Hand-over after a visit to a specialist maker of workshop handling gear, who sells through dealers.

He wants a floor-mounted pillar jib crane with a powered balancing hoist. One person holds a grip above the load and the load follows the hand. It is for machine shops and packing rooms where people shift crates and castings all day. He plans 100 a year, at a middle price.

**Work**
- 80 kg on the hook, gripper included. Dealers test at 125 %.
- Reach 3 m from the column's centre straight ahead and 2.5 m to the sides. Swing at least 180 degrees.
- Euro crates, 400 x 300 x 205 mm, with a rim 14 mm wide and 15 mm deep, from the floor to a 1.2 m shelf. A gripper for them comes with the crane and must not open by accident.
- His other tools hang on an M12 lifting eye with a 40 mm shank.
- At least 35 m/min with full load, 60 lifts an hour.
- No more than 30 N of hand force in any direction.

**Site**
- Dry halls, 5 to 35 °C, 4.2 m clear height, 200 mm concrete slab. Footprint up to 600 mm square.
- Arm and hoist stay 2.3 m above the floor.
- Fitters must be able to set the arm up to 200 mm lower on site, without welding.
- 220 V, 50 Hz, single phase. Lift drive 750 W.
- Dealers deliver by van: no package over 3.3 m, 400 kg in all.

**Safety**
- A stop button at the operator's hand. The load stays up when power fails, and lifting and lowering end by themselves.

**Maker**
A steelwork and machine shop. Its deburring tumbler takes pieces up to 300 mm, and there is money for at most five small moulds.

The designer's answer:

**What 84 kg does at 3 m**

The rope carries 80 kg plus about 4 kg of handle and hook: 84 x 9.81 = 824 N. I estimate trolley and hoist at 34 kg and the arm at 45 kg. The trolley then loads the rail with 118 x 9.81 = 1,160 N. With the hook right out, and the arm's weight counted near mid-rail to be safe, the arm's pivots see 1.16 x 2.85 + 0.44 x 1.45 = 3.9 kN m of tilt, and the column 4.3 kN m.

A 160 x 8 square tube in S235 takes that with 19 MPa (4.3 kN m / 226 cm³), so stiffness decides. The payload tilts the column's top by 824 x 3,090 x 3,235 / (206,000 x 18.1 million) = 2 mrad. A 120 mm tube of the same wall would tilt 2.5 times as much, and a tilted rail makes the trolley creep outward. At 3,670 mm the column is too long for the van, so it is split at 2,365 mm with flanges and eight M12 bolts. The worst bolt sees 10 kN, with the arm over a corner, and 11 kN in the load test. The 500 mm base has eight M16 resin anchors, at worst 4.8 kN each, or 5.5 kN in that test.

The arm could turn on a ring round the column and go full circle, but that is a large bearing for a need of 180 degrees. I hang it on two pins in front of the column. Ears welded to the column would be cheapest, but then nobody could lower the arm on site. So the ears sit on a spine with clamp plates, drawn round the column by eight M16 bolts at 70 N m. Allowing 14 N m for the lock nuts' own drag, each bolt gives about 17 kN. Four bolts on two faces at a friction of 0.1 hold 14 kN. With the arm sideways each clamp needs 3.9 / 0.522 = 7.5 kN, or 8.6 kN in the load test.

Above people's heads friction alone is not enough to keep the bracket up. So under each plate of the lower clamp stands a steel bar, 20 x 15 mm and 538 mm long, welded to the splice flange. Arm, bracket and test load together weigh 2.1 kN, and one bar alone, with its top free, buckles at 9.9 kN. For a lower arm the fitters saw both bars shorter.

The spine limits the swing. Rubber buffers, 160 mm from the axis, stop the arm at 105 degrees each way. The empty arm at 3 rpm brings 20 J, which I expect to squeeze a buffer 13 mm; steel meets at 20 mm.

**A trolley that stays where it is left**

The rail is an aluminium crane profile, 6.3 kg/m, because the operator has to swing its mass. As a plain cantilever its end would slope 15 mrad under the trolley. That pulls the trolley outward with 18 N, against 12 to 17 N of rolling resistance, and it would run off. So a 40 mm square tube braces the rail 2,575 mm out. Between root and brace the rail then bends little over 1 mm.

The brace rises only 6 degrees, which costs force. Counted as hinged at the root bolts, 350 mm below its line, it pulls 3.4 / 0.35 = 10 kN, and 11 kN in the load test. The M16 levelling bolt then sees 70 MPa. Screws in a slot would slip under that pull, so a 25 mm plug in the rail's top flange takes it, at 63 MPa over the 7 mm where it bears fully.

Four 54 mm acetal wheels run inside the rail. Two rollers guide in the slot and a third higher up takes side pull. The hoist hangs on one 42CrMo4 post, whose spigot stands in the trolley so that the hoist cannot nod at the stops. Polyurethane buffers cushion it at both ends, with ½ x 34 x 1² = 17 J at 1 m/s.

A hoist fixed at the column would lighten the trolley, but its rope would have to run along the arm and stay balanced as the trolley moves. I carry the hoist on the trolley and accept its mass.

**Lifting with 750 W**

The drum has a pitch diameter of 110 mm for 5 mm rope, so full load needs 824 x 0.055 = 45 N m. The motor gives 2.39 N m at 3,000 rpm:

- 16:1 gives 36 N m, too little.
- 40:1 gives 26 m/min, too slow.
- 25:1 gives 56 N m and 41 m/min.

The load test also needs 56 N m. The drive is limited to 150 %, 84 N m, under the reducer's 125 N m. The spring-applied brake holds 3.2 x 25 = 80 N m without power.

The rope lies in a 6 mm pitch groove. A pin in that groove moves a guide carriage along the drum, and a sprung pulley on the carriage keeps the rope pressed and works the slack-rope switch. The carriage also carries the strikers for the upper, lower and final limits, so every limit follows the drum itself.

**A hand on the rope**

The grip sits in line under the rope, so one hand steers and lifts. It must not disturb the weighing. The load hangs from a 200 kg cell through a shaft inside the grip, while the grip floats between two springs on its own 10 kg cell. Each spring has 11.3 N/mm; at the 1.5 mm stops the cell sees 2 x 11.3 x 1.5 = 34 N, and a yoke takes the rest. The load turns on a thrust bearing below the weight cell and the head does not turn with it, so no slip ring is needed. The stop button sits on the head above the grip, with two contacts that cut torque and brake supply through two relays.

The mains lead hangs from three carriers that run inside the rail. Parked, they keep the rope 675 mm from the pivot. An eight-core coiled cable winds round the rope to the handle.

**Holding a crate by its rim**

Two hinged flaps with three claws each reach 12 mm under the rim, almost below the hinge pins, so the load hardly tries to open them. A link makes them move together, a spring shuts them, and an index plunger locks them shut or open. A gripper held shut by the spring alone could be knocked open. Its plates and tubes are 304 stainless.

**Making 100 a year**

Steelwork is sawn tube and laser-cut plate, welded and painted. Plates up to 300 mm are tumbled; the base plate and cheeks get a milled 0.4 mm chamfer, and the flap link and the deck are deburred by hand. Bearing seats in the arm's root and the ears' bores are finished after welding. Shafts are turned, frame plates milled. Four moulds make the hoist's two covers and the handle's two shells; they need draft, and the round holes in their sides are drilled afterwards.

**Putting it up and looking after it**

Anchor the lower column, bolt on the upper one, stand the bracket on its two bars and clamp it, pin in the arm's root, then fit rail and brace and level the rail. Carriers and trolley enter at the tip. The hoist is lifted to the trolley and held by one bolt. Rope, handle, cable and gripper follow. A hatch opens on rope clamp, guide and strikers without touching a wire, and a nipple greases the lower pivot's thrust bearing.

**Against the brief**

- 80 kg: met by calculation, 45 of 56 N m. The 125 % test is to be done.
- Reach: met, 3.09 m ahead and 2.80 m at the end of the swing. Swing: met, 210 degrees.
- Shelf: met. The crate's floor reaches 1.5 m, or 1.3 m with the arm lowered.
- Tools: met, M12 thread 43 mm deep.
- Speed and supply: met, 41 m/min using 824 x 0.69 / 0.94 = 605 W, from 220 V single phase.
- 60 lifts an hour: lowering 1.2 m returns 990 J, on average 16 W into a 100 W resistor. Heat in the fanless housing is to be tested at 35 °C.
- Hand force: to be tested. Full lifting speed is set to come at 25 N, since the grip's stops lie at 34 N. I estimate 12 N to swing with the hook right out, about 20 N with it right in, and up to 17 N to roll.
- Hall height: met, 3.67 m. Headroom: met for arm and hoist, 2.56 m, or 2.36 m lowered. The mains lead hangs lower when the trolley is right in. Loops of a metre would come down to 2.2 m on a lowered arm, too low for a live lead, so the three loops between hoist and inner carrier measure 0.68, 0.81 and 0.81 m, counted from the hoist. Together that is 2.30 m for a stretched run of 2.17 m, and from saddles at 2.72 m on a lowered arm the long ones end at 2.72 - 0.81 / 2 = 2.31 m, the short one no lower. The bracket can slide down over 400 mm once the lead's ties are moved and the bars under it are sawn shorter.
- Footprint: met, 500 mm. Slab: met, the anchors go 140 mm into its 200 mm, and 5,500 / (π x 16 x 140) = 0.8 MPa of bond is little for a resin that carries several.
- Delivery: met, longest piece 2.94 m, about 318 kg.
- Gripper lock, stop button, limits and holding without power: provided, to be tested on each crane.
- Moulds: met, four. Price: not costed; the moulds weigh heavily at this volume, so a costing must come before they are ordered.

Weak spots: the bracket grips by friction alone, so its nuts are tightened again after the load test. The bars under it stop a slide down, but not a twist. The clamp bolts would end that only after 4 mm, when the highest and lowest, 592 mm apart, meet the column's sides and a sideways rail slopes 2 x 4 / 592 = 14 mrad, so before release the clamp plates need stops that touch those sides. A buffer hit at the full 1 m/s may load the wheel bearings to about 1.3 times their static rating. That stays open until the buffers get a longer stroke or the wheels stronger bearings. With a crate on the 1.2 m shelf the grip is 1.8 to 1.9 m up, high for a short operator. The eyes, shackle and hook take up 0.21 m of that; the buyer has yet to be asked whether the gripper should hang closer.

design.py (build123d, millimetres) builds the pieces and their assembly, and ends with product, the parts list, where each made piece names the folder of its shop programs. Its other words: bodies: what moves as one, the first standing still; joins: how the copies of a body hold; joints: a tree, each at 0 in the pose drawn; stops: copies that meet at the end of a range; loops: pins that close a linkage; couples: gears, screws, belts and cables; followers: pushed along until they touch; springs: their two ends; cables: drawn only; order: each copy with the way it comes from, and how far; show: about six seconds of the product at work; stands: false if it is held, hung or bolted down; mounted: what a wall, door or bench holds; carries: the load of its use; yearly: how many are made in a year; spec: the ratings, loads, sizes and flows of such a product; drives: what moves each axis; tools: tool points with their payload. Part 1 of 5:

FILE: design.py
"""Pillar jib crane, 3 m, with an 80 kg servo balancing hoist, an in-line handle and a crate gripper."""
import math

from build123d import *


# Metric fasteners, by thread
PITCH = {2: 0.4, 3: 0.5, 4: 0.7, 5: 0.8, 6: 1, 8: 1.25, 10: 1.5, 12: 1.75, 16: 2}
CLEAR = {3: 3.4, 4: 4.5, 5: 5.5, 6: 6.6, 8: 9, 10: 11, 12: 13, 16: 18}
PIVOT_HOLE = {10: 10.2, 12: 12.5, 16: 16.5}  # for bolts that serve as pins
THREAD_DEPTH = {2: 7, 3: 8, 4: 10, 5: 12, 6: 13, 8: 22, 12: 43, 16: 34}  # of blind holes
CAP_HEAD = {2: (3.8, 1.5), 3: (5.5, 2.5), 4: (7, 3), 5: (8.5, 4), 6: (10, 5), 8: (13, 6)}  # diameter, key
BUTTON_HEAD = {3: (5.7, 2), 4: (7.6, 2.5), 5: (9.5, 3)}  # diameter, key
HEXAGON = {5: (8, 3.5, 4.7), 10: (16, 6.4, 8.4), 12: (18, 7.5, 10.8), 16: (24, 10, 14.8)}  # across flats, head, nut
WASHER = {12: (13, 24, 2.5), 16: (17, 30, 3)}
BOLT_THREAD = {10: 26, 12: 30, 16: 38}  # ISO 4014: the rest of the shank is plain
SHOULDER_SCREW = {5: (4, 8, 9, 4, 2.5), 6: (5, 9.5, 10, 4.5, 3), 8: (6, 11, 13, 5.5, 4)}  # ISO 7379, by shoulder: thread, its length, head, head height, key
COUNTERBORE = {3: (6.5, 7), 6: (11, 7), 8: (15, 8.5)}  # diameter, depth
FINE_PITCH, FINE_RELIEF, STUD_RELIEF = 1.5, 2.3, 9.4  # DIN 76 reliefs
DRAFT = math.tan(math.radians(1))
LEAD_IN, RING_PRESS, PLASTIC_PRESS, SLIP, RUNNING, KEYED_PLAY, FORK_PLAY = 0.5, 0.03, 0.1, 0.02, 0.04, 0.08, 0.3
EDGE_BREAK = 0.4  # on cut plates that are too long for the tumbler

# Column; its frame has the slew axis as origin and the column along +x
COLUMN_TURN, COLUMN_X = 25, 235
COLUMN_W, COLUMN_WALL, COLUMN_R, COLUMN_TOP, COLUMN_CAP_T = 160, 8, 12, 3670, 5
BASE_W, BASE_T, BASE_R, BASE_VENT, ANCHOR_PITCH = 500, 20, 20, 40, 210
BASE_GUSSET, BASE_GUSSET_T, GUSSET_SPREAD = (100, 225, 14), 10, 54  # foot, height, land
SPLICE_Z, FLANGE_W, FLANGE_T, FLANGE_BORE, FLANGE_PITCH = 2365, 240, 12, 100, 101
SPLICE_RIB, SPLICE_RIB_T = (36, 80, 6), 6
BRACKET_PROP, BRACKET_PROP_AT = (15, 20), (-90.5, -74)  # between a rib and a corner bolt, clear of the cable tie and the mains lead
TIE_Z, TIE_MOUNTS = 2825, ((180, 2580), (270, 2560), (180, 2220), (270, 2155))  # column face, height
DOWN_LEAD = (((-125, 16, 2872), (1, 0, 0)), ((-84.5, 16, 2832), (0, 0, -1)), ((-86, 40, 2575), (0, 0.3, -1)), ((-76, 130, 2385), (0, 0.1, -1)),
             ((-70, 160, 1790), (0, 0, -1)), ((-48, 200, 1030), (0, 0.1, -1)), ((-36, 265, 353), (0, 0.1, -1)), ((-40, 420, 18), (0, 1, 0)))  # the mains lead: places and headings

# Hinge bracket, clamped round the column with 70 N m on each lock nut, and again after the load test
CLAMP_W, CLAMP_H, CLAMP_T, CLAMP_Z, CLAMP_BOLTS = 236, 120, 15, (2975, 3497), (184, 70)
SPINE_W, SPINE_WALL, SPINE_R = 80, 6, 9
EAR_W, EAR_T, EAR_LOW, EAR_HIGH = 110, 15, 2942, 3465
EAR_GUSSET, EAR_GUSSET_T, EAR_GUSSET_Y = (92, 72, 8), 8, 36
PIN_D, PIN_TIP_D, PIN_TIP_L, PIN_FLANGE_D, PIN_FLANGE_T, PIN_PCD = 30, 25, 12, 70, 8, 52
PIVOT_SPACER_D, PIVOT_SPACER_T = 36, 5
# The arm slews 105 degrees each way until a cheek meets a buffer. The 20 J of the empty arm at 3 rpm squeeze that 13 mm; steel would meet at 20 mm and 55 J.
SLEW, SLEW_BUFFER, SLEW_BUFFER_LEVER, SLEW_BUFFER_Z = 105, (50, 40, 10, 10), 160, 3090  # buffer: diameter, height, stud, its length
BUFFER_PAD, WING_T, WING_ROOT, WING_LAND = 56, 15, 58, 20
CLAMP_X = COLUMN_X - COLUMN_W / 2 - CLAMP_T
SPINE_X = CLAMP_X - SPINE_W

# Arm; it points along -x
UPRIGHT_W, UPRIGHT_WALL, UPRIGHT_R, UPRIGHT_L, UPRIGHT_PORT = 70, 5, 10, 500, 18
HUB_FLANGE_D, HUB_FLANGE_T, HUB_D, HUB_L, HUB_BORE, HUB_PORT_Z = 92, 6, 59.6, 42, 32, 28
PIVOT_BEARING = (30, 47, 22, 18, 40.7)  # GE30: bore, outside, inner width, outer width, ball
SLEW_THRUST, SWIVEL_THRUST = (25, 42, 11), (20, 35, 10)  # 51105 and 51104
RAIL_Z, RAIL_W, RAIL_H, RAIL_L, RAIL_ROOT = 3000, UPRIGHT_W - 0.4, 110, 2940, -42
RAIL_WALL, RAIL_SLOT, RAIL_LIP = 3.5, 32, 27
SIDE_SLOT = (14, 8, 3.5, 16, 11)  # from the edge, opening, lip, width, depth
TOP_SLOT = (10.6, 4.5, 21, 19)  # opening, lip, width, depth
RAIL_CAP_T, RAIL_CAP_SCREWS = 3, ((-17, 96), (17, 96))
RAIL_BOLTS = (-2962, -266, -132)  # trolley's end stop, carriers' end stop, root
SLEEVE_D, SLEEVE_WALL, SLEEVE_HOLE, STOP_D, STOP_BORE, STOP_L = 20, 3.5, 20.5, 36, 19.4, 56
STOP_BLOCK, STOP_SCREWS, INNER_BUFFER = (72, 30), (36, 60), (25, 40, 8, 12)  # length, square; from its face; as the slew buffer
CHEEK_X, CHEEK_Z, ROOT_T = (-315, -5), 2995, 8
ROOT_GUSSET, ROOT_GUSSET_T = (265, 104, 10), 10
ROOT_LUG_L, ROOT_LUG_Z = 60, (3352, 3446)
BRACE_TIP, BRACE_ROOT = (-2575, 3143), (-68, 3421)  # its two bolts, x and z
BRACE_W, BRACE_WALL, BRACE_R, BRACE_L, BRACE_END, BRACE_NUT_OUT = 40, 4, 6, 2182, 22, 8
BRACE_NUT_W, BRACE_NUT_T = 31.6, 20
FOOT_L, FOOT_W, FOOT_SCREWS, FOOT_LUG = 112, 68, 80, (44, 45, 6)
SLOT_BAR, FOOT_PLUG_D, FOOT_PLUG_HOLE, FOOT_PLUG_SEAT = (40, 20, 10), 25, 25.5, 5
SWING_EYE_D, SWING_EYE_W = 32, 19  # DIN 444 swing bolt M16
RAIL_TIP, RAIL_TOP = RAIL_ROOT - RAIL_L, RAIL_Z + RAIL_H
HUB_LOW = EAR_LOW + PIVOT_SPACER_T
HUB_HIGH = HUB_LOW + UPRIGHT_L + 2 * HUB_FLANGE_T
BRACE_SPAN = math.dist(BRACE_TIP, BRACE_ROOT)
BRACE_SLOPE = math.degrees(math.atan2(BRACE_ROOT[1] - BRACE_TIP[1], BRACE_ROOT[0] - BRACE_TIP[0]))
BUFFER_SEAT = UPRIGHT_W / 2 + ROOT_T + SLEW_BUFFER[1]

# Trolley and cable carriers; heights count from the rail's underside
TROLLEY_L, TROLLEY_T, TROLLEY_TOP, TROLLEY_WAIST, TROLLEY_VEE, HANGER_Z = 242, 5, 74, (63, 88), 216, -58  # waist: toward the tip, toward the root
BLOCK_L, BLOCK_H, BLOCK_Z, ROLLER_PLAY = 20, 58, 22, 1
TIP_BUFFER, PLUG_WELD = (25, 30, 8, 12), (14, 28)  # as the slew buffer; diameter, height
UPPER_ROLLER_Z, ROLLER_NOTCH = 64, 34
AXLE_D, AXLE_L, AXLE_X, AXLE_SPACER_D, CIRCLIP = 12, 59, 62, 16, (11.5, 1, 1.1)  # DIN 471: groove, ring, groove width
WHEEL_D, WHEEL_W, WHEEL_Y, WHEEL_LIP, WHEEL_BORE, WHEEL_BARB, WHEEL_BEARING = 54, 12, 17, 2, 24, 27.4, (12, 28, 8)
SHOULDER_D, SHOULDER_L, SHOULDER_PLAY = 8, 10, 0.1  # pins of rollers, rocker and pulley
CARRIER_X, SADDLE_Z, SADDLE_R, MAINS_D = (-1977, -1162, -346), -103, 32, 8
CARRIER_L, CARRIER_W, CARRIER_TOP, CARRIER_SPARE = 76, 31, 50, 20  # the spare length is the inner buffer's stroke
FESTOON_SAGS = ((-2342, -42, 2770), (-1570, 0, 2822), (-754, 0, 2822), (-110, 0, 2794))  # the first three loops are 0.68, 0.81 and 0.81 m long
CHANNEL_W, CHANNEL_TOP = RAIL_W - 2 * RAIL_WALL, RAIL_H - RAIL_LIP
ROLLER_W = SHOULDER_L - 2 * SHOULDER_PLAY
AXLE_Z = RAIL_LIP + WHEEL_D / 2
CIRCLIP_Y = WHEEL_Y + WHEEL_LIP + WHEEL_BEARING[2]
AXLE_SPACER_L = WHEEL_Y + WHEEL_LIP - SWING_EYE_W / 2 - TROLLEY_T
BLOCK_FACES, TIP_BUFFER_Z = (TROLLEY_L / 2 - TIP_BUFFER[1], TROLLEY_L / 2), RAIL_H / 2
TROLLEY_X = RAIL_BOLTS[0] + STOP_D / 2 + TROLLEY_L / 2
INNER_STOP = RAIL_BOLTS[1] - SLEEVE_D / 2 - 3 * CARRIER_L - CARRIER_SPARE
STOP_BLOCK_X = INNER_STOP + INNER_BUFFER[1]
TRAVEL = INNER_STOP - TROLLEY_L / 2 - TROLLEY_X
CARRIER_TRAVEL = [INNER_STOP + (k + 0.5) * CARRIER_L - x for k, x in enumerate(CARRIER_X)]

# Hoist; its frame has the drum's axis as y, and the rope leaves at y = 0
HOIST_Z, HANGER_AT = 2720, (-25, -22)  # between the centres of gravity, empty and loaded, so that all four wheels bear
POST_D, POST_L, POST_FLANGE_D, POST_FLANGE_T, POST_PCD = 34, 55, 70, 12, 52
POST_NECK_D, POST_NECK_L = 22, 36
POST_FLATS, POST_FLATS_Z, POST_CONE_L, SPIGOT_D, SPIGOT_L, SPIGOT_SEAT, CENTRE_HOLE = SWING_EYE_W - 0.2, 88, 46, 12, 14, 12, (3.5, 3)
BODY_W, BODY_H, BODY_Y, SHELL_T, SHELL_R = 280, 212, (-172, 87), 2, 3
COVER_W, COVER_H, COVER_R = 296, 220, 10
COVER_WALL, COVER_PAD, COVER_RIB, COVER_RIBS, COVER_PLAY = 2.5, 12, 1.2, 160, 0.5
COVER_Y, COVER_STRAIGHT, COVER_L, NOSE_W, NOSE_H, NOSE_R = -155, 40, 157, 222, 180, 15
VENT_PITCH, VENT_HOLE, VENT_GRID, VENT_DROP, VENT_REACH, COVER_RECESS = 16, 7, (6, 7), 10, 45, (84, 48, 0.7)
CAP_Y, CAP_L = 48, 48
COVER_SCREW_X, COVER_SCREW_Y = 100, (-163, 77)
GLAND_AT, SERVICE_AT, COIL_SOCKET_AT, PANEL_HOLE = (-110, 75), (-86, 53), (-66, -82), 16.5
OUTLET_D, OUTLET_L, OUTLET_FLANGE_D, OUTLET_FLANGE_T, OUTLET_Y = 90, 58, 100, 6, -3
OUTLET_HOLE, OUTLET_PCD, ROPE_BUSH, BUSH_COLLAR, BUSH_FLOOR, ROPE_SLOT = 50, 72, (46, 54), (84, 4), 8, (44, 7, 1.5)  # slot: length, width, chamfer
HATCH_H, HATCH_R, HATCH_LAP, HATCH_SCREW_Z = 136, 6, 10, 35  # the opening in the far wall
AIR_SLOT, AIR_PITCH, AIR_ROWS = (44, 6), 10, ((110, 62, 4), (110, -68, 3), (-112, -68, 9))  # rows in the top plate: x, y, slots
WELD_NUT = (9, 3, 6)  # DIN 929 M4: across flats, height, hole in the sheet
TOP_T, PLATE_T, GEAR_PLATE_Y, GEAR_PLATE_END, PLATE_CORNER = 15, 20, -39, 70, 6
TOP_SCREW_X, FLOOR_SCREW_X, CABLE_WINDOW = (-120, -75, 50), (-122, 40), (-114, -78, 24, 1.5)
DRUM_BEARING, BEARING_SHOULDER_D, BEARING_FLOAT = (40, 68, 15), 60, 0.3  # 6008
ROPE_D, DRUM_PITCH_D, DRUM_D, DRUM_Y, GROOVE_PITCH, GROOVE_R, WOUND_TURNS = 5, 110, 109, (-34, 62), 6, 2.65, 8.25
SHROUD, SHROUD_OPEN, SHROUD_SCREWS = (117, 137, 84), -38, (127, 3, 0)  # bore, outside, length; where it ends toward the guide
DRUM_BORE, DRUM_SPACER_D, DRUM_SPACER_L, SHAFT_RELIEF, SHAFT_SOCKET_L = 44, 49, 5, 30, 38
DRUM_KEY, OUTPUT_KEY = (12, 8, 50, 5, 3.3), (6, 6, 25, 3.5, 2.8)  # DIN 6885: width, height, length, shaft depth, hub depth
CLAMP_FLAT, CLAMP_FLAT_L, ROPE_CLAMP, ROPE_CLAMP_TOE, ROPE_CLAMP_STEP, ROPE_CLAMP_SCREWS = 52, 15.5, (28, 15, 10), 5.5, 4, (16, 5)  # screws: apart, from the drum's end
REDUCER_W, REDUCER_L, REDUCER_PCD, REDUCER_PILOT, OUTPUT_D, OUTPUT_L = 90, 110, 100, (80, 5), 22, 36  # frame 90
MOTOR_W, MOTOR_PILOT, MOTOR_PCD, MOTOR_SHAFT, MOTOR_KEY_Z, MOTOR_LENGTHS = 80, 70, 90, (19, 35), -20, (78, 30, 22)  # stator, brake, encoder
CARRIAGE_X, CARRIAGE_Z, CARRIAGE_T, CARRIAGE_Y, CARRIAGE_LUG = (-108, -88, -60), (-36, 36, 62), 29, 15, (-127, 24)
ROD_D, ROD_X, ROD_Z, ROD_SEAT, ROD_PLAY, ROD_SLOT_L = 10, -98, 24, 10, 0.1, 11
FOLLOWER_D, FOLLOWER_SEAT, PIVOT_INSERT = 5, 12, (10, 14)
STRIKER, STRIKER_Y = (5, 18, 2.4, 2.3), (1, 19)  # spring plunger: thread, length, pin, stroke; the tips, to front and rear
LIMITS = ((-1, 0, 0), (1, 21, 0), (-1, -21, 0.4))  # upper, lower and final switch: end of the bar, height, how far its striker lags
ROCKER_X, ROCKER_Z, ROCKER_W, ROCKER_SWING, ROCKER_BEAK, PULLEY_Z, PULLEY_D, PULLEY_GROOVE_R = -70, 12, 16, 10, (14, 44), -58, 36, 3
SPRING_D, SPRING_WIRE, SPRING_Z, SPRING_POCKET, SPRING_SEAT, SPRING_FREE, SPRING_COILS = 6.5, 1.1, -10, (7, 3), 9, 32, 15
SWITCH_SCREWS, SWITCH_T, PLUNGER_X, PLUNGER_FREE, PLUNGER_PRESSED, PLUNGER_TRAVEL, SLACK_SWITCH_Z = 9.5, 6.4, -2.5, 8.8, 7.8, 1.2, 49
SWITCH_BAR, SWITCH_BAR_X, SWITCH_BAR_SCREWS, SWITCH_BAR_RELIEF = (10, 60), -124, 42, 4
DRIVE, DRIVE_X, DRIVE_BACK_SCREWS, DRIVE_FLOOR_SCREWS = (50, 150, 150), 97, (-90, 32), ((84, -74), (84, -10))
SUPPLY, SUPPLY_AT, SUPPLY_SCREWS = (129, 97, 30), (-24, -118), (105, 77)
FILTER, FILTER_AT, FILTER_SCREWS = (48, 64, 30), (102, -18), 76
EARTH_AT = ((66, -146), (52, -146), (126, -163), (113, -163))  # top plate: from the socket, to the units; shell: from the gland, to the plug
INLET, INLET_AT, INLET_SCREWS, INLET_NOSE, INLET_PLUG_L = (30, 26, 13), (100, -112), 42, (24, 12, 8), 30  # mains socket and its plug
RESISTOR, RESISTOR_AT, RESISTOR_SCREWS = (90, 40, 20), (9, -80), 102
MAIN_BOARD, MAIN_BOARD_AT, MAIN_BOARD_SCREWS, BOARD_T, BOARD_R, BOARD_HOLE, STANDOFF_L = (76, 116), (-96, -2), (66, 106), 1.6, 2, 3.2, 8
MAIN_PLUGS = {"supply": (14, 46), "brake": (28, 36), "service": (-8, 46), "drive": (21, -34), "handle": (14, -46),
              "final": (-30, -13), "upper": (-30, -22), "lower": (-30, -31), "slack": (-30, -40)}
PAYLOAD, RAISE, LOWER, REDUCTION = 80, 1200, 800, 25
MOTOR_RPM, MOTOR_TORQUE, MOTOR_PEAK, EFFICIENCY = 3000, 2.39, 7.16, 0.94
POST_EYE_Z = RAIL_Z + HANGER_Z - HOIST_Z - BODY_H / 2
POST_TOP = POST_EYE_Z - HANGER_Z + UPPER_ROLLER_Z - BLOCK_H + SPIGOT_SEAT
ROPE_X = -DRUM_PITCH_D / 2
ROPE_PER_DEGREE = math.pi * DRUM_PITCH_D / 360
DRUM_RANGE = (-RAISE / ROPE_PER_DEGREE, LOWER / ROPE_PER_DEGREE)
GUIDE_RANGE = [a * GROOVE_PITCH / 360 for a in DRUM_RANGE]
DRUM_L, DRUM_SEAT = DRUM_Y[1] - DRUM_Y[0], DRUM_BEARING[1] + SLIP
PILOT_SEAT, PILOT_DEPTH, OUTPUT_SOCKET = REDUCER_PILOT[0] + SLIP, REDUCER_PILOT[1] + 0.5, OUTPUT_D + RUNNING
JOURNAL_L = DRUM_BEARING[2] + DRUM_SPACER_L
SHAFT_L = DRUM_L + 2 * JOURNAL_L
FRAME_GAP = DRUM_L + 2 * DRUM_SPACER_L
BEARING_PLATE_Y = GEAR_PLATE_Y + FRAME_GAP
FRAME_X, FRAME_LOW, FRAME_HIGH = BODY_W / 2 - SHELL_T, SHELL_T - BODY_H / 2, BODY_H / 2 - TOP_T
FOLLOWER_L = ROPE_X - CARRIAGE_X[2] + FOLLOWER_D / 2 + FOLLOWER_SEAT
SPRING_L = ROCKER_X - ROCKER_W / 2 - CARRIAGE_X[1] + SPRING_POCKET[1] + SPRING_SEAT
LIMIT_Y = [round(tip + y + s * PLUNGER_PRESSED, 1) for s, tip, y in zip((-1, 1), STRIKER_Y, GUIDE_RANGE)]
HATCH_Y = (GEAR_PLATE_Y - PLATE_T + 1, BODY_Y[1] - 1)

# Handle; its frame lies on the rope, in the middle of the head
HANDLE_Z, HANDLE_TURN = 1110, -12
HEAD_W, HEAD_H, HEAD_R, HEAD_EDGE, HEAD_WALL, HEAD_SEAM, HEAD_FOOT = 116, 130, 36, 20, 3, -42, (76, 24)
HEAD_BOSS_D, HEAD_SCREWS, HEAD_LIP, PILLAR_L, SENSOR_HOLE, ELBOW = 9, ((-25, 14), (25, -14)), (1.5, 3), 110, 8.3, (22, 26)
CHIN_R = HEAD_WALL / 2  # inside the lower shell
DISPLAY, DISPLAY_Z, STOP_Z, HEAD_SOCKET_Z, SENSOR_AT = (36, 46), 2, -22, 25, (-29, 0)
CLEVIS_D, CLEVIS_FLATS, CLEVIS_L, CLEVIS_Z, CLEVIS_SLOT, CLEVIS_PIN, STUD_L = 36, 30, 62, 55, (12, 36), 46, 18
CHASSIS_W, CHASSIS_T, CHASSIS_R, CHASSIS_Y, CHASSIS_H = 62, 3, 3, (-32, 30), 109
WEIGHT_CELL, GRIP_CELL, GRIP_CELL_AT, GRIP_ROD_L = (34, 50, 30), (16, 24, 14), (-24, -24), 60  # diameter, length, across flats
GRIP_STEM, GRIP_SPRING, GRIP_STROKE = (5, 25), (8, 1.1, 4, 12.5), 1.5  # shoulder screw; outside, wire, coils, free length; each way
CUP_D, CUP_L, CUP_FLATS, CUP_PILOT, CUP_THREAD, CUP_THREAD_L, CUP_RELIEF, CUP_BORE = 48, 35, 41, (41, 3), 40, 14.5, 40.6, 38
SWIVEL_CAP_T, SWIVEL_CAP_L, RELIEF_L, CUP_BUSH, CAP_BUSH = 6, 14, 3, (20, 23, 10), (8, 10, 8)  # wrapped bushes: bore, outside, length
LOAD_SHAFT_D, LOAD_HEAD, LOAD_FLOAT, LOAD_SHAFT_END, LOAD_FLATS, TOOL_THREAD_L, EYE_LOCK_Z = 20, (32, 5), 1, -242, (17, 10), 40, 8
GRIP_D, GRIP_SLEEVE_BORE, GRIP_TUBE_D, GRIP_COLLAR, GRIP_L, GRIP_BORE, GRIP_THREAD, GRIP_BUSH = 38, 31, 32, (40, 25), 142, 22, 30, (20, 23, 15)
GUARD_D, GUARD_T, GUARD_L, GUARD_CONE = 72, 4, 14, (48, 36)
GUARD_LIP, GUARD_RELIEF, CUP_LOCK_Z = 2, 30.6, 25
YOKE_T, YOKE_SCREWS, YOKE_TONGUE, TONGUE_PLAY = 4, (32, 3, 270), (20, 33), 0.2  # tongue: width, reach
HANDLE_BOARD, HANDLE_BOARD_SCREWS = (60, 76), (50, 66)
SIDE_PLUGS, RIM_PLUGS = {"weight": (-26, 20), "grip": (26, 0)}, {"coil": (14, -34), "display": (-14, -34), "sensor": (0, -34)}
COIL_R, COIL_D, COIL_PITCH, COIL_TURNS, COIL_TOP, COIL_POST = 46, 6, 66.5, 20, 2530, (10, 20)
COIL_START = HANDLE_TURN + math.degrees(math.atan2(*HEAD_SCREWS[1][::-1]))
CUP_FLOOR = CUP_BUSH[2]
CAP_RECESS = CUP_FLOOR + SWIVEL_THRUST[2] + LOAD_HEAD[1] + LOAD_FLOAT - CUP_L
CAP_FLOOR = CAP_RECESS + CAP_BUSH[2] + LOAD_FLOAT + 0.5
CELL_Z = CLEVIS_Z - CHASSIS_T - WEIGHT_CELL[1]
CUP_Z = CELL_Z - SWIVEL_CAP_T - CUP_L
LOAD_SHAFT_L = CUP_Z + CUP_FLOOR + SWIVEL_THRUST[2] - LOAD_SHAFT_END
GRIP_CELL_Z = CLEVIS_Z - CHASSIS_T - GRIP_ROD_L - GRIP_CELL[1]
GRIP_SPRING_L = (GRIP_STEM[1] - YOKE_T) / 2
GRIP_TOP = GRIP_CELL_Z - GRIP_SPRING_L - YOKE_T
TONGUE_WINDOW = (YOKE_TONGUE[0] + 2 * TONGUE_PLAY, YOKE_T + 2 * GRIP_STROKE)
GUARD_Z = GRIP_TOP - GRIP_COLLAR[1] - GRIP_L

# Hook and gripper; their frame lies on the floor under the rope
GRIPPER_TURN = 14
EYE_R, EYE_WIRE, EYE_RISE = 21, 12, 26  # DIN 580 M12
SHACKLE_WIRE, SHACKLE_GAP, SHACKLE_DROP = 7, 16, 33
HOOK_EYE_R, HOOK_EYE_WIRE, HOOK_SHANK, HOOK_R, HOOK_WIRE, HOOK_DROP = 15, 8, 16, 20, 14, 69
PAD_W, PAD_T, DECK_W, DECK_L, DECK_R, DECK_CORNER, DECK_TAB, GRIPPER_T = 80, 10, 200, 372, 4, 3, 28, 3
BEAM_W, BEAM_WALL, BEAM_R, BEAM_L = 30, 2, 4, 354
FLAP_W, FLAP_L, FLAP_LEAN, FLAP_OPEN, FLAP_SCREWS, TAB_SCREW_Z = 150, 133, 10, 30, 40, 17
HINGE_L, HINGE_LEAF, HINGE_T, HINGE_D, HINGE_HOLE, HINGE_DROP = 120, 22, 2, 8, 14, 49
PULL_BAR, PULL_BAR_Z = (96, 8, 24), 64  # centres, bar, stand-off
CLAW_T, CLAW_PITCH, CLAW_REACH, CLAW_H, CLAW_PLAY = 8, 66, 12, 26, 0.25
LEVER_T, LEVER_EYES, LEVER_SEAT, LEVER_FACE, LEVER_BACK = 8, ((-30, 30), (-13, -32)), (-24, -70), -22, -48  # outward and up from the hinge's pin
LINK_W, LINK_T, LINK_PLAY, LINK_HOLE, LINK_LOBE = 18, 5, 0.5, 8.1, 14
LOCK_AT, LOCK_PLATE, OPEN_STOP_AT = (-10, -20), (90, 86, 8), 186  # from the middle between the hinges; along the link
LOCK_HOLE_D = (9, 10)  # in the link: shut, open
LOCK_THREAD, LOCK_PIN, LOCK_STROKE, LOCK_HEX, LOCK_KNOB = (16, 26), 8, 8, (19, 8), (31, 29)  # index plunger
SPRING_POST, POST_ON_PLATE, POST_ON_LINK, SHUT_SPRING = (6, 20), (-30, 32), 222, (10, 1.2, 52, 78)  # spring: outside, wire, coils, free length
CRATE, CRATE_TOP, CRATE_RIM = (300, 400, 205), 505, (14, 15)
SHACKLE_Z = HANDLE_Z + LOAD_SHAFT_END - EYE_RISE - EYE_R + EYE_WIRE / 2 + 4
HOOK_Z = SHACKLE_Z - SHACKLE_DROP - SHACKLE_GAP / 2 + HOOK_EYE_WIRE / 2 - HOOK_EYE_R
DECK_Z = HOOK_Z - HOOK_DROP - HOOK_R + HOOK_WIRE / 2 + EYE_WIRE / 2 - EYE_R - EYE_RISE - PAD_T
HINGE_BACK = GRIPPER_T + HINGE_D / 2
HINGE_Y, HINGE_Z = DECK_L / 2 + HINGE_BACK, DECK_Z - HINGE_DROP
FLAP_TOP = HINGE_D / 2 * (math.cos(math.radians(FLAP_LEAN)) - math.sin(math.radians(FLAP_LEAN)))  # it butts on the end plate when shut
LINK_L = math.hypot(2 * HINGE_Y + LEVER_EYES[0][0] + LEVER_EYES[1][0], LEVER_EYES[0][1] - LEVER_EYES[1][1])
LINK_SHOULDER = LINK_T + 2 * LINK_PLAY
LINK_X, LOCK_PLATE_X = -LEVER_T / 2 - LINK_PLAY - LINK_T, -LEVER_T / 2 - SHOULDER_L
LOCK_X = LINK_X - LINK_PLAY - LOCK_THREAD[1]

UP, DOWN, RIGHT, LEFT, BACK, FRONT = (0, 0, 1), (0, 0, -1), (1, 0, 0), (-1, 0, 0), (0, 1, 0), (0, -1, 0)
ON_FLOOR, HANGING = (Align.CENTER, Align.CENTER, Align.MIN), (Align.CENTER, Align.CENTER, Align.MAX)
SIDES = (-1, 1)


def at(x, y, z, axis=UP, across=None):
    """A place whose z lies along axis and whose x lies along across."""
    return Plane((x, y, z), across or (BACK if axis[0] else RIGHT), axis).location


def grid(dx, dy, centre=(0, 0)):
    return [(centre[0] + i * dx / 2, centre[1] + j * dy / 2) for i in SIDES for j in SIDES]


def circle_of(d, count=4, start=45, centre=(0, 0)):
    turns = [math.radians(start + 360 * k / count) for k in range(count)]
    return [(centre[0] + d / 2 * math.cos(a), centre[1] + d / 2 * math.sin(a)) for a in turns]


def square_of(pitch):
    return [(i * pitch, j * pitch) for i in (-1, 0, 1) for j in (-1, 0, 1) if i or j]


def between(u0, u1, v0, v1, mode=Mode.ADD):
    """A rectangle by its edges, in the open sketch."""
    with Locations(((u0 + u1) / 2, (v0 + v1) / 2)):
        Rectangle(abs(u1 - u0), abs(v1 - v0), mode=mode)


def outline(*corners):
    """A turned outline from (diameter, z) or (diameter, z, chamfer), as (radius, z)."""
    flat, points = [Vector(c[0] / 2, c[1]) for c in corners], []
    for k, corner in enumerate(corners):
        here, beside = flat[k], (flat[k - 1], flat[(k + 1) % len(flat)])
        points += [here + (p - here).normalized() * corner[2] for p in beside] if len(corner) > 2 else [here]
    return [(p.X, p.Y) for p in points]


def turned(*corners):
    with BuildPart() as part:
        with BuildSketch(Plane.XZ):
            Polygon(*outline(*corners), align=None)
        revolve(axis=Axis.Z)
    return part.part


def ring(bore, d, length, edge=0.3):
    return turned((bore, 0, edge), (d, 0, edge), (d, length, edge), (bore, length, edge))


def tap_drill(d):
    return round(d - PITCH[d] + 0.01, 1)


def tapped_hole(d):
    """A blind thread going down from z = 0; its core hole runs two pitches further."""
    core, depth, floor = tap_drill(d), THREAD_DEPTH[d], THREAD_DEPTH[d] + 2 * PITCH[d]
    return turned((0, 0), (d, 0), (d, -depth), (core, -depth), (core, -floor), (0, -floor - 0.3 * core))


def square_tube(width, wall, radius, length):
    with BuildPart() as tube:
        with BuildSketch():
            RectangleRounded(width, width, radius)
            RectangleRounded(width - 2 * wall, width - 2 * wall, radius - wall, mode=Mode.SUBTRACT)
        extrude(amount=length)
    return tube.part


def round_tube(bore, d, length):
    with BuildPart() as tube:
        Cylinder(d / 2, length, align=ON_FLOOR)
        Hole(bore / 2)
    return tube.part


def gusset(foot, height, land, thickness):
    """A triangle with blunt tips; its heel is snipped to pass the seam behind it."""
    with BuildPart() as plate:
        with BuildSketch():
            Polygon((land, 0), (foot, 0), (foot, land), (land, height), (0, height), (0, land), align=None)
        extrude(amount=thickness)
    return plate.part


def hexagon(flats, height):
    edge = min(0.06 * flats, height / 4)
    with BuildPart() as head:
        with BuildSketch():
            RegularPolygon(flats / 2, 6, major_radius=False)
        extrude(amount=height)
        add(turned((0, 0), (flats - 0.1, 0), (1.16 * flats, edge), (1.16 * flats, height - edge), (flats - 0.1, height), (0, height)), mode=Mode.INTERSECT)
    return head.part


# ---------------------------------------------------------------- standard parts

def make_hex_bolt(d, length):
    with BuildPart() as bolt:
        add(hexagon(*HEXAGON[d][:2]))
        add(turned((0, 0), (d, 0), (d, -length, 0.6), (0, -length)))
    return bolt.part


def make_nut(d, height=None):
    with BuildPart() as nut:
        add(hexagon(HEXAGON[d][0], height or HEXAGON[d][2]))
        Hole(d / 2)
    return nut.part


def make_lock_nut(d):
    flats, _, height = HEXAGON[d]
    with BuildPart() as nut:
        add(hexagon(flats, height))
        with Locations((0, 0, height)):
            Cone(0.47 * flats, 0.4 * flats, 0.3 * d, align=ON_FLOOR)
        Hole(d / 2)
    return nut.part


def make_washer(d):
    return round_tube(*WASHER[d])


def with_socket(blank, key, top, depth):
    with BuildPart() as screw:
        add(blank)
        with BuildSketch(Plane.XY.offset(top)):
            RegularPolygon(key / 2, 6, major_radius=False)
        extrude(amount=-depth, mode=Mode.SUBTRACT)
    return screw.part


def make_cap_screw(d, length):
    head, key = CAP_HEAD[d]
    return with_socket(turned((0, -length), (d, -length, 0.1 * d), (d, 0), (head, 0), (head, d, 0.1 * d), (0, d)), key, d, 0.55 * d)


def make_button_screw(d, length):
    head, key = BUTTON_HEAD[d]
    with BuildPart() as blank:
        with BuildSketch(Plane.XZ):
            with BuildLine():
                Polyline((0.4 * d, 0.55 * d), (0, 0.55 * d), (0, -length), (0.4 * d, -length), (d / 2, 0.1 * d - length), (d / 2, 0), (head / 2, 0), (head / 2, 0.08 * d))
                RadiusArc((0.4 * d, 0.55 * d), (head / 2, 0.08 * d), d)
            make_face()
        revolve(axis=Axis.Z)
    return with_socket(blank.part, key, 0.55 * d, 0.33 * d)


def make_set_screw(d, length):
    return with_socket(turned((0, -length), (d, -length, 0.18 * d), (d, 0, 0.1 * d), (0, 0)), d / 2, 0, d / 2)


def make_shoulder_screw(d=SHOULDER_D, length=SHOULDER_L):
    stud, stud_l, head, height, key = SHOULDER_SCREW[d]
    return with_socket(turned((0, -stud_l), (stud, -stud_l, 0.1 * stud), (stud, 0), (d - RUNNING, 0), (d - RUNNING, length),
                              (head, length), (head, length + height, 0.1 * stud), (0, length + height)), key, length + height, 0.6 * height)


def make_buffer(d, height, stud, stud_l):
    return turned((0, -stud_l), (stud, -stud_l, 0.1 * stud), (stud, 0), (d, 0), (d, height, 2), (0, height))


def make_swing_bolt(length):
    with BuildPart() as bolt:
        add(turned((0, 0), (16, 0), (16, -length, 1), (0, -length)))
        Cylinder(SWING_EYE_D / 2, SWING_EYE_W, rotation=(90, 0, 0))
        Cylinder(8.1, SWING_EYE_W, rotation=(90, 0, 0), mode=Mode.SUBTRACT)
    return bolt.part


def make_eye_bolt(length):
    with BuildPart() as bolt:
        add(turned((0, -length), (12, -length, 1), (12, 0), (30, 0), (30, 4.5), (7, 10), (0, 10)))
        with Locations(at(0, 0, EYE_RISE, FRONT)):
            Torus(EYE_R, EYE_WIRE / 2)
    return bolt.part


def make_pin(d, length):
    return turned((0, 0), (d, 0, LEAD_IN), (d, length, LEAD_IN), (0, length))


def make_shell_pillar():
    with BuildPart() as pillar:
        add(hexagon(7, PILLAR_L))
        with Locations((0, 0, 0), (0, 0, PILLAR_L)):
            Hole(4 / 2, THREAD_DEPTH[4])
    return pillar.part


def make_standoff(d, flats, length, stud):
    with BuildPart() as standoff:
        add(hexagon(flats, length))
        Cylinder(d / 2, stud, align=HANGING)
        with Locations((0, 0, length)):
            Hole(d / 2, stud)
    return standoff.part


def make_key(width, height, length):
    with BuildPart() as key:
        with BuildSketch():
            SlotOverall(length, width)
        extrude(amount=height)
    return key.part


def make_circlip():
    with BuildPart() as clip:
        with BuildSketch():
            Circle(CIRCLIP[0] / 2 + 1.6)
            between(-4, 4, -8, -4)
            Circle(CIRCLIP[0] / 2, mode=Mode.SUBTRACT)
            between(-1, 1, -9, 0, Mode.SUBTRACT)
            with Locations((-2.5, -6.7), (2.5, -6.7)):
                Circle(0.7, mode=Mode.SUBTRACT)
        extrude(amount=CIRCLIP[1])
    return clip.part


def raceway(bore, d, width, play):
    """The inner ring's outside with its groove; with play, the balls that lie in it."""
    land, floor = bore + 0.32 * (d - bore) + play, bore + 0.22 * (d - bore) + play
    return [(land, 0.3 * width), (floor, 0.42 * width), (floor, 0.58 * width), (land, 0.7 * width)]


def make_inner_ring(bore, d, width):
    groove = raceway(bore, d, width, 0)
    return turned((bore, 0, 0.2), (groove[0][0], 0, 0.2), *groove, (groove[0][0], width, 0.2), (bore, width, 0.2))


def make_outer_ring(bore, d, width):
    """With balls and seals, which lie below the rings' faces."""
    balls, land = raceway(bore, d, width, 0.1), d - 0.3 * (d - bore)
    return turned((balls[0][0], 0.4), (land, 0.4), (land, 0), (d, 0, 0.3), (d, width, 0.3), (land, width), (land, width - 0.4), (balls[0][0], width - 0.4), *reversed(balls))


def make_pivot_ball():
    bore, _, width, _, ball = PIVOT_BEARING
    with BuildPart() as inner:
        Sphere(ball / 2)
        Cylinder(ball, width, mode=Mode.INTERSECT)
        Hole(bore / 2)
    return inner.part


def make_pivot_race():
    _, d, _, width, ball = PIVOT_BEARING
    with BuildPart() as outer:
        Cylinder(d / 2, width)
        chamfer(outer.edges().filter_by(GeomType.CIRCLE), 0.6)
        Sphere(ball / 2 + 0.03, mode=Mode.SUBTRACT)
    return outer.part


def make_thrust_seat(bore, d, height):
    """The housing washer with its cage of balls."""
    middle = (bore + d) / 2
    return turned((bore + 1, 0), (d, 0, LEAD_IN), (d, 0.3 * height), (middle + 5, 0.3 * height), (middle + 5, 0.7 * height, 1), (middle - 5, 0.7 * height, 1), (middle - 5, 0.3 * height), (bore + 1, 0.3 * height))


def make_thrust_washer(bore, d, height):
    return turned((bore, 0.7 * height), (d - 0.4, 0.7 * height), (d - 0.4, height, LEAD_IN), (bore, height, LEAD_IN))


def make_gland(thread, flats, cable):
    with BuildPart() as gland:
        add(hexagon(flats, 4))
        with Locations((0, 0, 6)):
            add(hexagon(flats, 9))
        add(turned((0, -8), (thread, -8, LEAD_IN), (thread, 10), (flats - 1, 10), (flats - 1, 22, 3), (0, 22)))
        Hole(cable / 2 + 0.1)
    return gland.part


def make_panel_nut(thread, flats, height):
    with BuildPart() as nut:
        add(hexagon(flats, height))
        Hole(thread / 2)
    return nut.part


def make_weld_nut():
    with BuildPart() as nut:
        add(hexagon(*WELD_NUT[:2]))
        Cylinder(WELD_NUT[2] / 2 - 0.05, 0.5, align=HANGING)
        Hole(4 / 2)
    return nut.part


def make_socket():
    """GX16; the panel's back lies on its flange."""
    return turned((0, -12), (9, -12), (9, -7.5), (16, -7.5), (16, -2.5), (19, -2.5), (19, 0), (16, 0), (16, 11.5, LEAD_IN), (13.2, 11.5), (13.2, 1), (0, 1))


def make_coil_plug():
    return turned((0, 1), (12.9, 1), (12.9, 11.5), (16, 11.5), (16, 4.5), (19, 4.5, LEAD_IN), (19, 14, LEAD_IN), (17, 14), (17, 32), (12, 34), (12, 40), (0, 40))


def make_handle_plug():
    """GX16, right-angled; the lead leaves toward -y."""
    with BuildPart() as plug:
        add(turned((0, 1), (12.9, 1), (12.9, 11.5), (16, 11.5), (16, 5.5), (19, 5.5, LEAD_IN), (19, 14, LEAD_IN), (17, 14), (17, ELBOW[0] + 9, 2), (0, ELBOW[0] + 9)))
        with Locations(at(0, 0, ELBOW[0], FRONT)):
            Cylinder(6, ELBOW[1], align=ON_FLOOR)
    return plug.part


def make_lock_body():
    """An index plunger; its hexagon stands on z = 0 and its pin points down."""
    d, length = LOCK_THREAD
    with BuildPart() as body:
        add(hexagon(*LOCK_HEX))
        add(turned((0, -length), (d, -length, 1), (d, 0), (0, 0)))
        Hole(LOCK_PIN / 2 + 0.03)
    return body.part


def make_lock_pin():
    (d, height), tip, foot, pin = LOCK_KNOB, -LOCK_THREAD[1] - LOCK_STROKE, LOCK_HEX[1], LOCK_PIN - RUNNING
    with BuildPart() as plunger:
        add(turned((0, tip), (pin, tip, 0.6), (pin, foot), (0.6 * d, foot), (0.6 * d, foot + 0.3 * height), (d, foot + 0.6 * height), (d, foot + height), (0, foot + height)))
        fillet(plunger.edges().group_by(Axis.Z)[-1], 0.3 * d)
    return plunger.part


# ---------------------------------------------------------------- column and hinge bracket

def make_base_plate():
    with BuildPart() as plate:
        with BuildSketch():
            RectangleRounded(BASE_W, BASE_W, BASE_R)
        extrude(amount=BASE_T)
        chamfer(plate.edges().group_by(Axis.Z)[-1], EDGE_BREAK)
        Hole(BASE_VENT / 2)
        with Locations(*square_of(ANCHOR_PITCH)):
            Hole(CLEAR[16] / 2)
    return plate.part


def make_base_gusset():
    return gusset(*BASE_GUSSET, BASE_GUSSET_T)


def make_lower_column():
    return square_tube(COLUMN_W, COLUMN_WALL, COLUMN_R, SPLICE_Z - FLANGE_T - BASE_T)


def make_upper_column():
    return square_tube(COLUMN_W, COLUMN_WALL, COLUMN_R, COLUMN_TOP - COLUMN_CAP_T - SPLICE_Z - FLANGE_T)


def make_splice_flange():
    with BuildPart() as flange:
        with BuildSketch():
            RectangleRounded(FLANGE_W, FLANGE_W, 6)
        extrude(amount=FLANGE_T)
        Hole(FLANGE_BORE / 2)
        with Locations(*square_of(FLANGE_PITCH)):
            Hole(CLEAR[12] / 2)
    return flange.part


def make_splice_rib():
    return gusset(*SPLICE_RIB, SPLICE_RIB_T)


def make_bracket_prop():
    """It stands under a plate of the lower clamp, so that a slipping bracket cannot come down; for a lower arm it is sawn shorter."""
    with BuildPart() as prop:
        Box(*BRACKET_PROP, CLAMP_Z[0] - CLAMP_H / 2 - SPLICE_Z - FLANGE_T, align=ON_FLOOR)
    return prop.part


def make_column_cap():
    with BuildPart() as cap:
        with BuildSketch():
            RectangleRounded(COLUMN_W - COLUMN_WALL, COLUMN_W - COLUMN_WALL, COLUMN_R - COLUMN_WALL / 2)
        extrude(amount=COLUMN_CAP_T)
    return cap.part


def make_clamp_plate():
    with BuildPart() as plate:
        with BuildSketch():
            RectangleRounded(CLAMP_W, CLAMP_H, 4)
        extrude(amount=CLAMP_T)
        with Locations(*grid(*CLAMP_BOLTS)):
            Hole(CLEAR[16] / 2)
    return plate.part


def make_spine():
    return square_tube(SPINE_W, SPINE_WALL, SPINE_R, EAR_HIGH - EAR_LOW)


def make_hinge_ear():
    with BuildPart() as ear:
        with BuildSketch():
            Circle(EAR_W / 2)
            between(0, CLAMP_X, -EAR_W / 2, EAR_W / 2)
        extrude(amount=EAR_T)
        with Locations((0, 0, EAR_T)):
            CounterSinkHole(PIN_D / 2, PIN_D / 2 + LEAD_IN, counter_sink_angle=90)
        with Locations(*circle_of(PIN_PCD)):
            Hole(8 / 2)
    return ear.part


def make_ear_gusset():
    return gusset(*EAR_GUSSET, EAR_GUSSET_T)


def pivot_pin_blank():
    seat = EAR_T + PIVOT_SPACER_T + PIVOT_BEARING[2] - 0.2
    return turned((0, -PIN_FLANGE_T), (PIN_FLANGE_D, -PIN_FLANGE_T, 1), (PIN_FLANGE_D, 0, LEAD_IN), (PIN_D - SLIP, 0), (PIN_D - SLIP, seat, 1),
                  (PIN_TIP_D - SLIP, seat), (PIN_TIP_D - SLIP, seat + PIN_TIP_L, 1), (0, seat + PIN_TIP_L))


def make_pivot_pin():
    with BuildPart() as pin:
        add(pivot_pin_blank())
        with Locations(*circle_of(PIN_PCD)):
            Hole(CLEAR[8] / 2)
    return pin.part


def make_pivot_spacer():
    return ring(PIN_D + 0.2, PIVOT_SPACER_D, PIVOT_SPACER_T)


def make_buffer_wing():
    """Drawn about the slew axis. It stands off the spine's side and holds the pad square to the cheek, with a notch behind the pad's thread."""
    middle, back, half = SPINE_X + SPINE_W / 2, BUFFER_SEAT + WING_T, BUFFER_PAD / 2 + 4
    heel, tip, toe, notch = [tuple(Vector(SLEW_BUFFER_LEVER + u, -back - v).rotate(Axis.Z, 180 - SLEW))[:2] for u, v in ((-half, 0), (half, WING_LAND), (half, 0), (0, 0))]
    with BuildPart() as wing:
        with BuildSketch():
            Polygon((middle - WING_ROOT / 2, SPINE_W / 2), (middle + WING_ROOT / 2, SPINE_W / 2), tip, toe, heel, align=None)
            with Locations(notch):
                Circle(8, mode=Mode.SUBTRACT)
        extrude(amount=WING_T)
    return wing.part


def make_buffer_pad():
    with BuildPart() as pad:
        with BuildSketch():
            RectangleRounded(BUFFER_PAD, BUFFER_PAD, 12)
        extrude(amount=WING_T)
        Hole(SLEW_BUFFER[2] / 2)
    return pad.part


def make_cable_tie():
    """It goes round the column and over the mains lead on the face toward the arm."""
    half, r = COLUMN_W / 2, COLUMN_R
    with BuildPart() as tie:
        with BuildSketch():
            for grow, mode in ((1.5, Mode.ADD), (0, Mode.SUBTRACT)):
                RectangleRounded(COLUMN_W + 2 * grow, COLUMN_W + 2 * grow, r + grow, mode=mode)
                Polygon((0, r - half), (0, half - r), (-half - grow, half - r), (-half - grow - MAINS_D - 1, 22), (-half - grow - MAINS_D - 1, 10), (-half - grow, r - half), align=None, mode=mode)
        extrude(amount=7.6)
    return tie.part


def make_tie_mount():
    with BuildPart() as mount:
        Box(30, 30, 2, align=ON_FLOOR)
        Box(12, 12, 5, align=ON_FLOOR)
        with Locations((0, 0, 2)):
            Box(12, 6, 1.6, align=ON_FLOOR, mode=Mode.SUBTRACT)
    return mount.part


def make_mains_plug():
    with BuildPart() as plug:
        add(turned((0, 0), (12, 0), (14, 24), (36, 40), (36, 56, 1), (0, 56)))
        with Locations(*[(x, y, 56) for x, y in circle_of(19, 3, 90)]):
            Box(1.8, 8, 18, align=ON_FLOOR)
    return plug.part


# ---------------------------------------------------------------- arm

def make_upright():
    with BuildPart() as upright:
        add(square_tube(UPRIGHT_W, UPRIGHT_WALL, UPRIGHT_R, UPRIGHT_L))
        port = HUB_PORT_Z - HUB_FLANGE_T
        with Locations(at(0, UPRIGHT_W / 2, port, BACK), at(0, UPRIGHT_W / 2, UPRIGHT_L - port, BACK)):
            Hole(UPRIGHT_PORT / 2, UPRIGHT_WALL)
    return upright.part


def pivot_hub_blank(stock=0):
    """stock stays on the seats until the hub has been welded in."""
    _, d, inner, outer, _ = PIVOT_BEARING
    seat, shoulder, floor, pocket = d - RING_PRESS - 2 * stock, (inner + outer) / 2, inner + SLEW_THRUST[2], SLEW_THRUST[1] + SLIP - 2 * stock
    return turned((seat, 0, 1 + stock), (HUB_FLANGE_D, 0, 1), (HUB_FLANGE_D, HUB_FLANGE_T), (HUB_D, HUB_FLANGE_T), (HUB_D, HUB_L, 1), (HUB_BORE, HUB_L),
                  (HUB_BORE, floor), (pocket, floor), (pocket, shoulder, LEAD_IN + stock), (seat, shoulder))


def make_pivot_hub():
    with BuildPart() as hub:
        add(pivot_hub_blank())
        with Locations(at(0, HUB_D / 2, HUB_PORT_Z, BACK)):
            Hole(8 / 2, 12)
    return hub.part

def make_grease_nipple():
    with BuildPart() as nipple:
        add(hexagon(9, 4))
        add(turned((0, -5.5), (8, -5.5, 0.6), (8, 1), (5, 5), (5, 7), (6.5, 8), (6.5, 10.5, 1.5), (0, 10.5)))
        Hole(1)
    return nipple.part


def make_cheek():
    with BuildPart() as cheek:
        with BuildSketch() as flat:
            between(*CHEEK_X, 0, RAIL_TOP + ROOT_T - CHEEK_Z)
            fillet(flat.vertices(), 2)
        extrude(amount=ROOT_T)
        chamfer(cheek.edges().filter_by(Plane.XY), EDGE_BREAK)
        with Locations(*[(x, RAIL_Z + RAIL_H / 2 - CHEEK_Z) for x in RAIL_BOLTS[1:]]):
            Hole(CLEAR[12] / 2)
    return cheek.part


def make_root_roof():
    with BuildPart() as roof:
        with BuildSketch():
            between(CHEEK_X[0], -UPRIGHT_W / 2, -UPRIGHT_W / 2, UPRIGHT_W / 2)
        extrude(amount=ROOT_T)
    return roof.part


def make_root_gusset():
    return gusset(*ROOT_GUSSET, ROOT_GUSSET_T)


def make_root_lug():
    with BuildPart() as lug:
        with BuildSketch() as flat:
            edge = -UPRIGHT_W / 2 - BRACE_ROOT[0]
            between(edge - ROOT_LUG_L, edge, *(z - BRACE_ROOT[1] for z in ROOT_LUG_Z))
            fillet(flat.vertices().group_by(Axis.X)[0], 6)
        extrude(amount=ROOT_T)
        Hole(PIVOT_HOLE[16] / 2)
    return lug.part


def make_rail():
    edge, opening, lip, width, depth = SIDE_SLOT
    with BuildPart() as rail:
        with BuildSketch(Plane.YZ) as section:
            between(-RAIL_W / 2, RAIL_W / 2, 0, RAIL_H)
            between(-CHANNEL_W / 2, CHANNEL_W / 2, RAIL_LIP, CHANNEL_TOP, Mode.SUBTRACT)
            between(-RAIL_SLOT / 2, RAIL_SLOT / 2, 0, RAIL_LIP, Mode.SUBTRACT)
            for s in SIDES:
                for z in (edge, RAIL_H - edge):
                    between(s * RAIL_W / 2, s * (RAIL_W / 2 - lip), z - opening / 2, z + opening / 2, Mode.SUBTRACT)
                    between(s * (RAIL_W / 2 - lip), s * (RAIL_W / 2 - depth), z - width / 2, z + width / 2, Mode.SUBTRACT)
            between(-TOP_SLOT[0] / 2, TOP_SLOT[0] / 2, RAIL_H - TOP_SLOT[1], RAIL_H, Mode.SUBTRACT)
            between(-TOP_SLOT[2] / 2, TOP_SLOT[2] / 2, RAIL_H - TOP_SLOT[3], RAIL_H - TOP_SLOT[1], Mode.SUBTRACT)
            fillet(section.vertices(), 0.8)
        extrude(amount=RAIL_L)
        with Locations(*[at(x - RAIL_TIP, 0, RAIL_H / 2, FRONT) for x in RAIL_BOLTS]):
            Hole(SLEEVE_HOLE / 2)
        with Locations(*[(STOP_BLOCK_X + x - RAIL_TIP, 0, RAIL_H) for x in STOP_SCREWS]):
            CounterBoreHole(CLEAR[8] / 2, COUNTERBORE[8][0] / 2, COUNTERBORE[8][1], RAIL_LIP)
        with Locations(*[at(0, y, z, LEFT) for y, z in RAIL_CAP_SCREWS]):
            add(tapped_hole(5), mode=Mode.SUBTRACT)
        with Locations((BRACE_TIP[0] - RAIL_TIP, 0, RAIL_H)):
            Hole(FOOT_PLUG_HOLE / 2, RAIL_LIP)
    return rail.part


def make_rail_cap():
    with BuildPart() as cap:
        with BuildSketch():
            RectangleRounded(RAIL_W, RAIL_H, 2, align=(Align.CENTER, Align.MIN))
        extrude(amount=RAIL_CAP_T)
        with Locations(*RAIL_CAP_SCREWS):
            Hole(CLEAR[5] / 2)
    return cap.part


def make_crush_sleeve():
    """It lies in both webs, flush with the rail's sides, so that its bolt cannot draw the slot together."""
    return ring(SLEEVE_D - 2 * SLEEVE_WALL, SLEEVE_D, RAIL_W, LEAD_IN)


def make_rail_buffer():
    return round_tube(STOP_BORE, STOP_D, STOP_L)


def make_stop_block():
    """Screwed under the rail's top flange, it bears the trolley's inner buffer on its face at x = 0; the cable carriers run on beneath it."""
    length, side = STOP_BLOCK
    with BuildPart() as block:
        Box(length, side, side, align=(Align.MIN, Align.CENTER, Align.CENTER))
        with Locations(at(0, 0, 0, LEFT), *[at(x, 0, side / 2) for x in STOP_SCREWS]):
            add(tapped_hole(8), mode=Mode.SUBTRACT)
    return block.part


def make_brace():
    with BuildPart() as brace:
        add(square_tube(BRACE_W, BRACE_WALL, BRACE_R, BRACE_L))
        with Locations(at(0, 0, BRACE_END, FRONT)):
            Hole(PIVOT_HOLE[12] / 2)
    return brace.part


def make_brace_end():
    """A plug in the tube; the tube's whole 4 mm wall is filleted to it, and 11 kN load that seam with 31 MPa."""
    with BuildPart() as nut:
        with BuildSketch():
            RectangleRounded(BRACE_NUT_W, BRACE_NUT_W, BRACE_R - BRACE_WALL)
        extrude(amount=BRACE_NUT_T)
        Hole(16 / 2)
    return nut.part


def make_brace_foot():
    with BuildPart() as foot:
        with BuildSketch():
            RectangleRounded(FOOT_L, FOOT_W, 5)
        extrude(amount=ROOT_T)
        with GridLocations(FOOT_SCREWS, 0, 2, 1):
            Hole(CLEAR[10] / 2)
        Hole(FOOT_PLUG_D / 2 + 0.1)
    return foot.part


def make_foot_plug():
    """Welded into the foot, it hands the brace's 11 kN of thrust to the rail's top flange; the screws only hold the foot down."""
    with BuildPart() as plug:
        Cylinder(FOOT_PLUG_D / 2, FOOT_PLUG_SEAT + RAIL_LIP - 1, align=ON_FLOOR)
    return plug.part


def make_foot_lug():
    with BuildPart() as lug:
        with BuildSketch() as flat:
            Rectangle(*FOOT_LUG[:2], align=(Align.CENTER, Align.MIN))
            fillet(flat.vertices().group_by(Axis.Y)[-1], 5)
        extrude(amount=FOOT_LUG[2])
        with Locations((0, BRACE_TIP[1] - RAIL_TOP - ROOT_T)):
            Hole(PIVOT_HOLE[12] / 2)
    return lug.part


def make_slot_bar():
    with BuildPart() as bar:
        Box(*SLOT_BAR)
        Hole(10 / 2)
    return bar.part


# ---------------------------------------------------------------- trolley and cable carriers

def make_trolley_plate():
    """A plug weld, dressed flush, holds the lower end of the middle block."""
    tip, root = [[(15, HANGER_Z - 26), (TROLLEY_VEE / 2, -16), (TROLLEY_VEE / 2, -4), (waist, -4), (waist, BLOCK_Z + 2), (face - 6, BLOCK_Z + 2),
                  (face - 6, TROLLEY_TOP), (ROLLER_NOTCH, TROLLEY_TOP), (ROLLER_NOTCH, UPPER_ROLLER_Z - 2)] for waist, face in zip(TROLLEY_WAIST, BLOCK_FACES)]
    with BuildPart() as plate:
        with BuildSketch() as flat:
            Polygon(*root, *[(-x, z) for x, z in reversed(tip)], align=None)
            fillet(flat.vertices().filter_by(lambda v: v.Y > HANGER_Z), 3)
            fillet(flat.vertices().group_by(Axis.Y)[0], 25)
        extrude(amount=TROLLEY_T)
        with Locations((-AXLE_X, AXLE_Z), (AXLE_X, AXLE_Z)):
            Hole(AXLE_D / 2)
        with Locations((0, HANGER_Z)):
            Hole(PIVOT_HOLE[16] / 2)
        with Locations((0, PLUG_WELD[1])):
            Hole(PLUG_WELD[0] / 2)
    return plate.part


def make_trolley_block():
    """One piece for three places. Each bears a roller; the outer one takes the tip buffer in its cross hole, the middle one the hanger post's spigot in its socket."""
    with BuildPart() as block:
        Box(BLOCK_L, SWING_EYE_W, BLOCK_H, align=ON_FLOOR)
        with Locations(at(0, 0, 0, DOWN)):
            add(tapped_hole(6), mode=Mode.SUBTRACT)
        with Locations(at(0, 0, TIP_BUFFER_Z - BLOCK_Z, LEFT)):
            Hole(TIP_BUFFER[2] / 2)
        with Locations((0, 0, BLOCK_H)):
            Hole(PIVOT_HOLE[SPIGOT_D] / 2, SPIGOT_L)
    return block.part


def make_axle():
    d, (groove, _, width) = AXLE_D - 0.01, CIRCLIP
    end = [(d, CIRCLIP_Y), (groove, CIRCLIP_Y), (groove, CIRCLIP_Y + width), (d, CIRCLIP_Y + width), (d, AXLE_L / 2, 0.3), (0, AXLE_L / 2)]
    return turned(*[(c[0], -c[1], *c[2:]) for c in reversed(end)], *end)


def make_axle_spacer():
    return ring(AXLE_D + 0.2, AXLE_SPACER_D, AXLE_SPACER_L)


def make_wheel():
    """Its bearing snaps in between the lip and a barb."""
    seat, barb = WHEEL_BEARING[1] - PLASTIC_PRESS, WHEEL_LIP + WHEEL_BEARING[2] + 0.1
    return turned((WHEEL_BORE, 0), (WHEEL_D, 0, 1), (WHEEL_D, WHEEL_W, 1), (WHEEL_BEARING[1] + 0.4, WHEEL_W), (WHEEL_BARB, barb + 0.5), (WHEEL_BARB, barb),
                  (seat, barb), (seat, WHEEL_LIP), (WHEEL_BORE, WHEEL_LIP))


def make_guide_roller():
    return ring(SHOULDER_D + 0.05, RAIL_SLOT - ROLLER_PLAY, ROLLER_W, LEAD_IN)


def make_upper_roller():
    """It runs between the rail's webs; with the two rollers in the slot it keeps the trolley upright under a side pull."""
    return ring(SHOULDER_D + 0.05, CHANNEL_W - ROLLER_PLAY, ROLLER_W, LEAD_IN)


def make_carrier_body():
    """Its horns keep it from lifting and pass on both sides of the inner stop."""
    half = [(28, -48), (28, -41), (14, -36), (14, -28), (24, -10), (24, 30), (CARRIER_L / 2, 30), (CARRIER_L / 2, CARRIER_TOP)]
    with BuildPart() as body:
        with BuildSketch(Plane.XZ) as flat:
            Polygon(*half, *[(-x, z) for x, z in reversed(half)], align=None)
            fillet(flat.vertices(), 2)
        extrude(amount=CARRIER_W / 2, both=True)
        with BuildSketch(*[Plane.YZ.offset(s * (CARRIER_L / 2 - 6)) for s in SIDES]):
            between(-WHEEL_Y - 5, WHEEL_Y + 5, CARRIER_TOP - 12, CHANNEL_TOP - 1)
            between(-WHEEL_Y, WHEEL_Y, CARRIER_TOP, CHANNEL_TOP, Mode.SUBTRACT)
        extrude(amount=3, both=True)
        with Locations(at(0, 0, -16, FRONT)):
            Hole(4)
        with Locations(*[at(s * 14, 0, RAIL_LIP + 12, FRONT) for s in SIDES]):
            Cylinder(4, 2 * WHEEL_Y)
            with Locations((0, 0, WHEEL_Y + 5), (0, 0, -WHEEL_Y - 5)):
                Cylinder(12, 10)
    return body.part
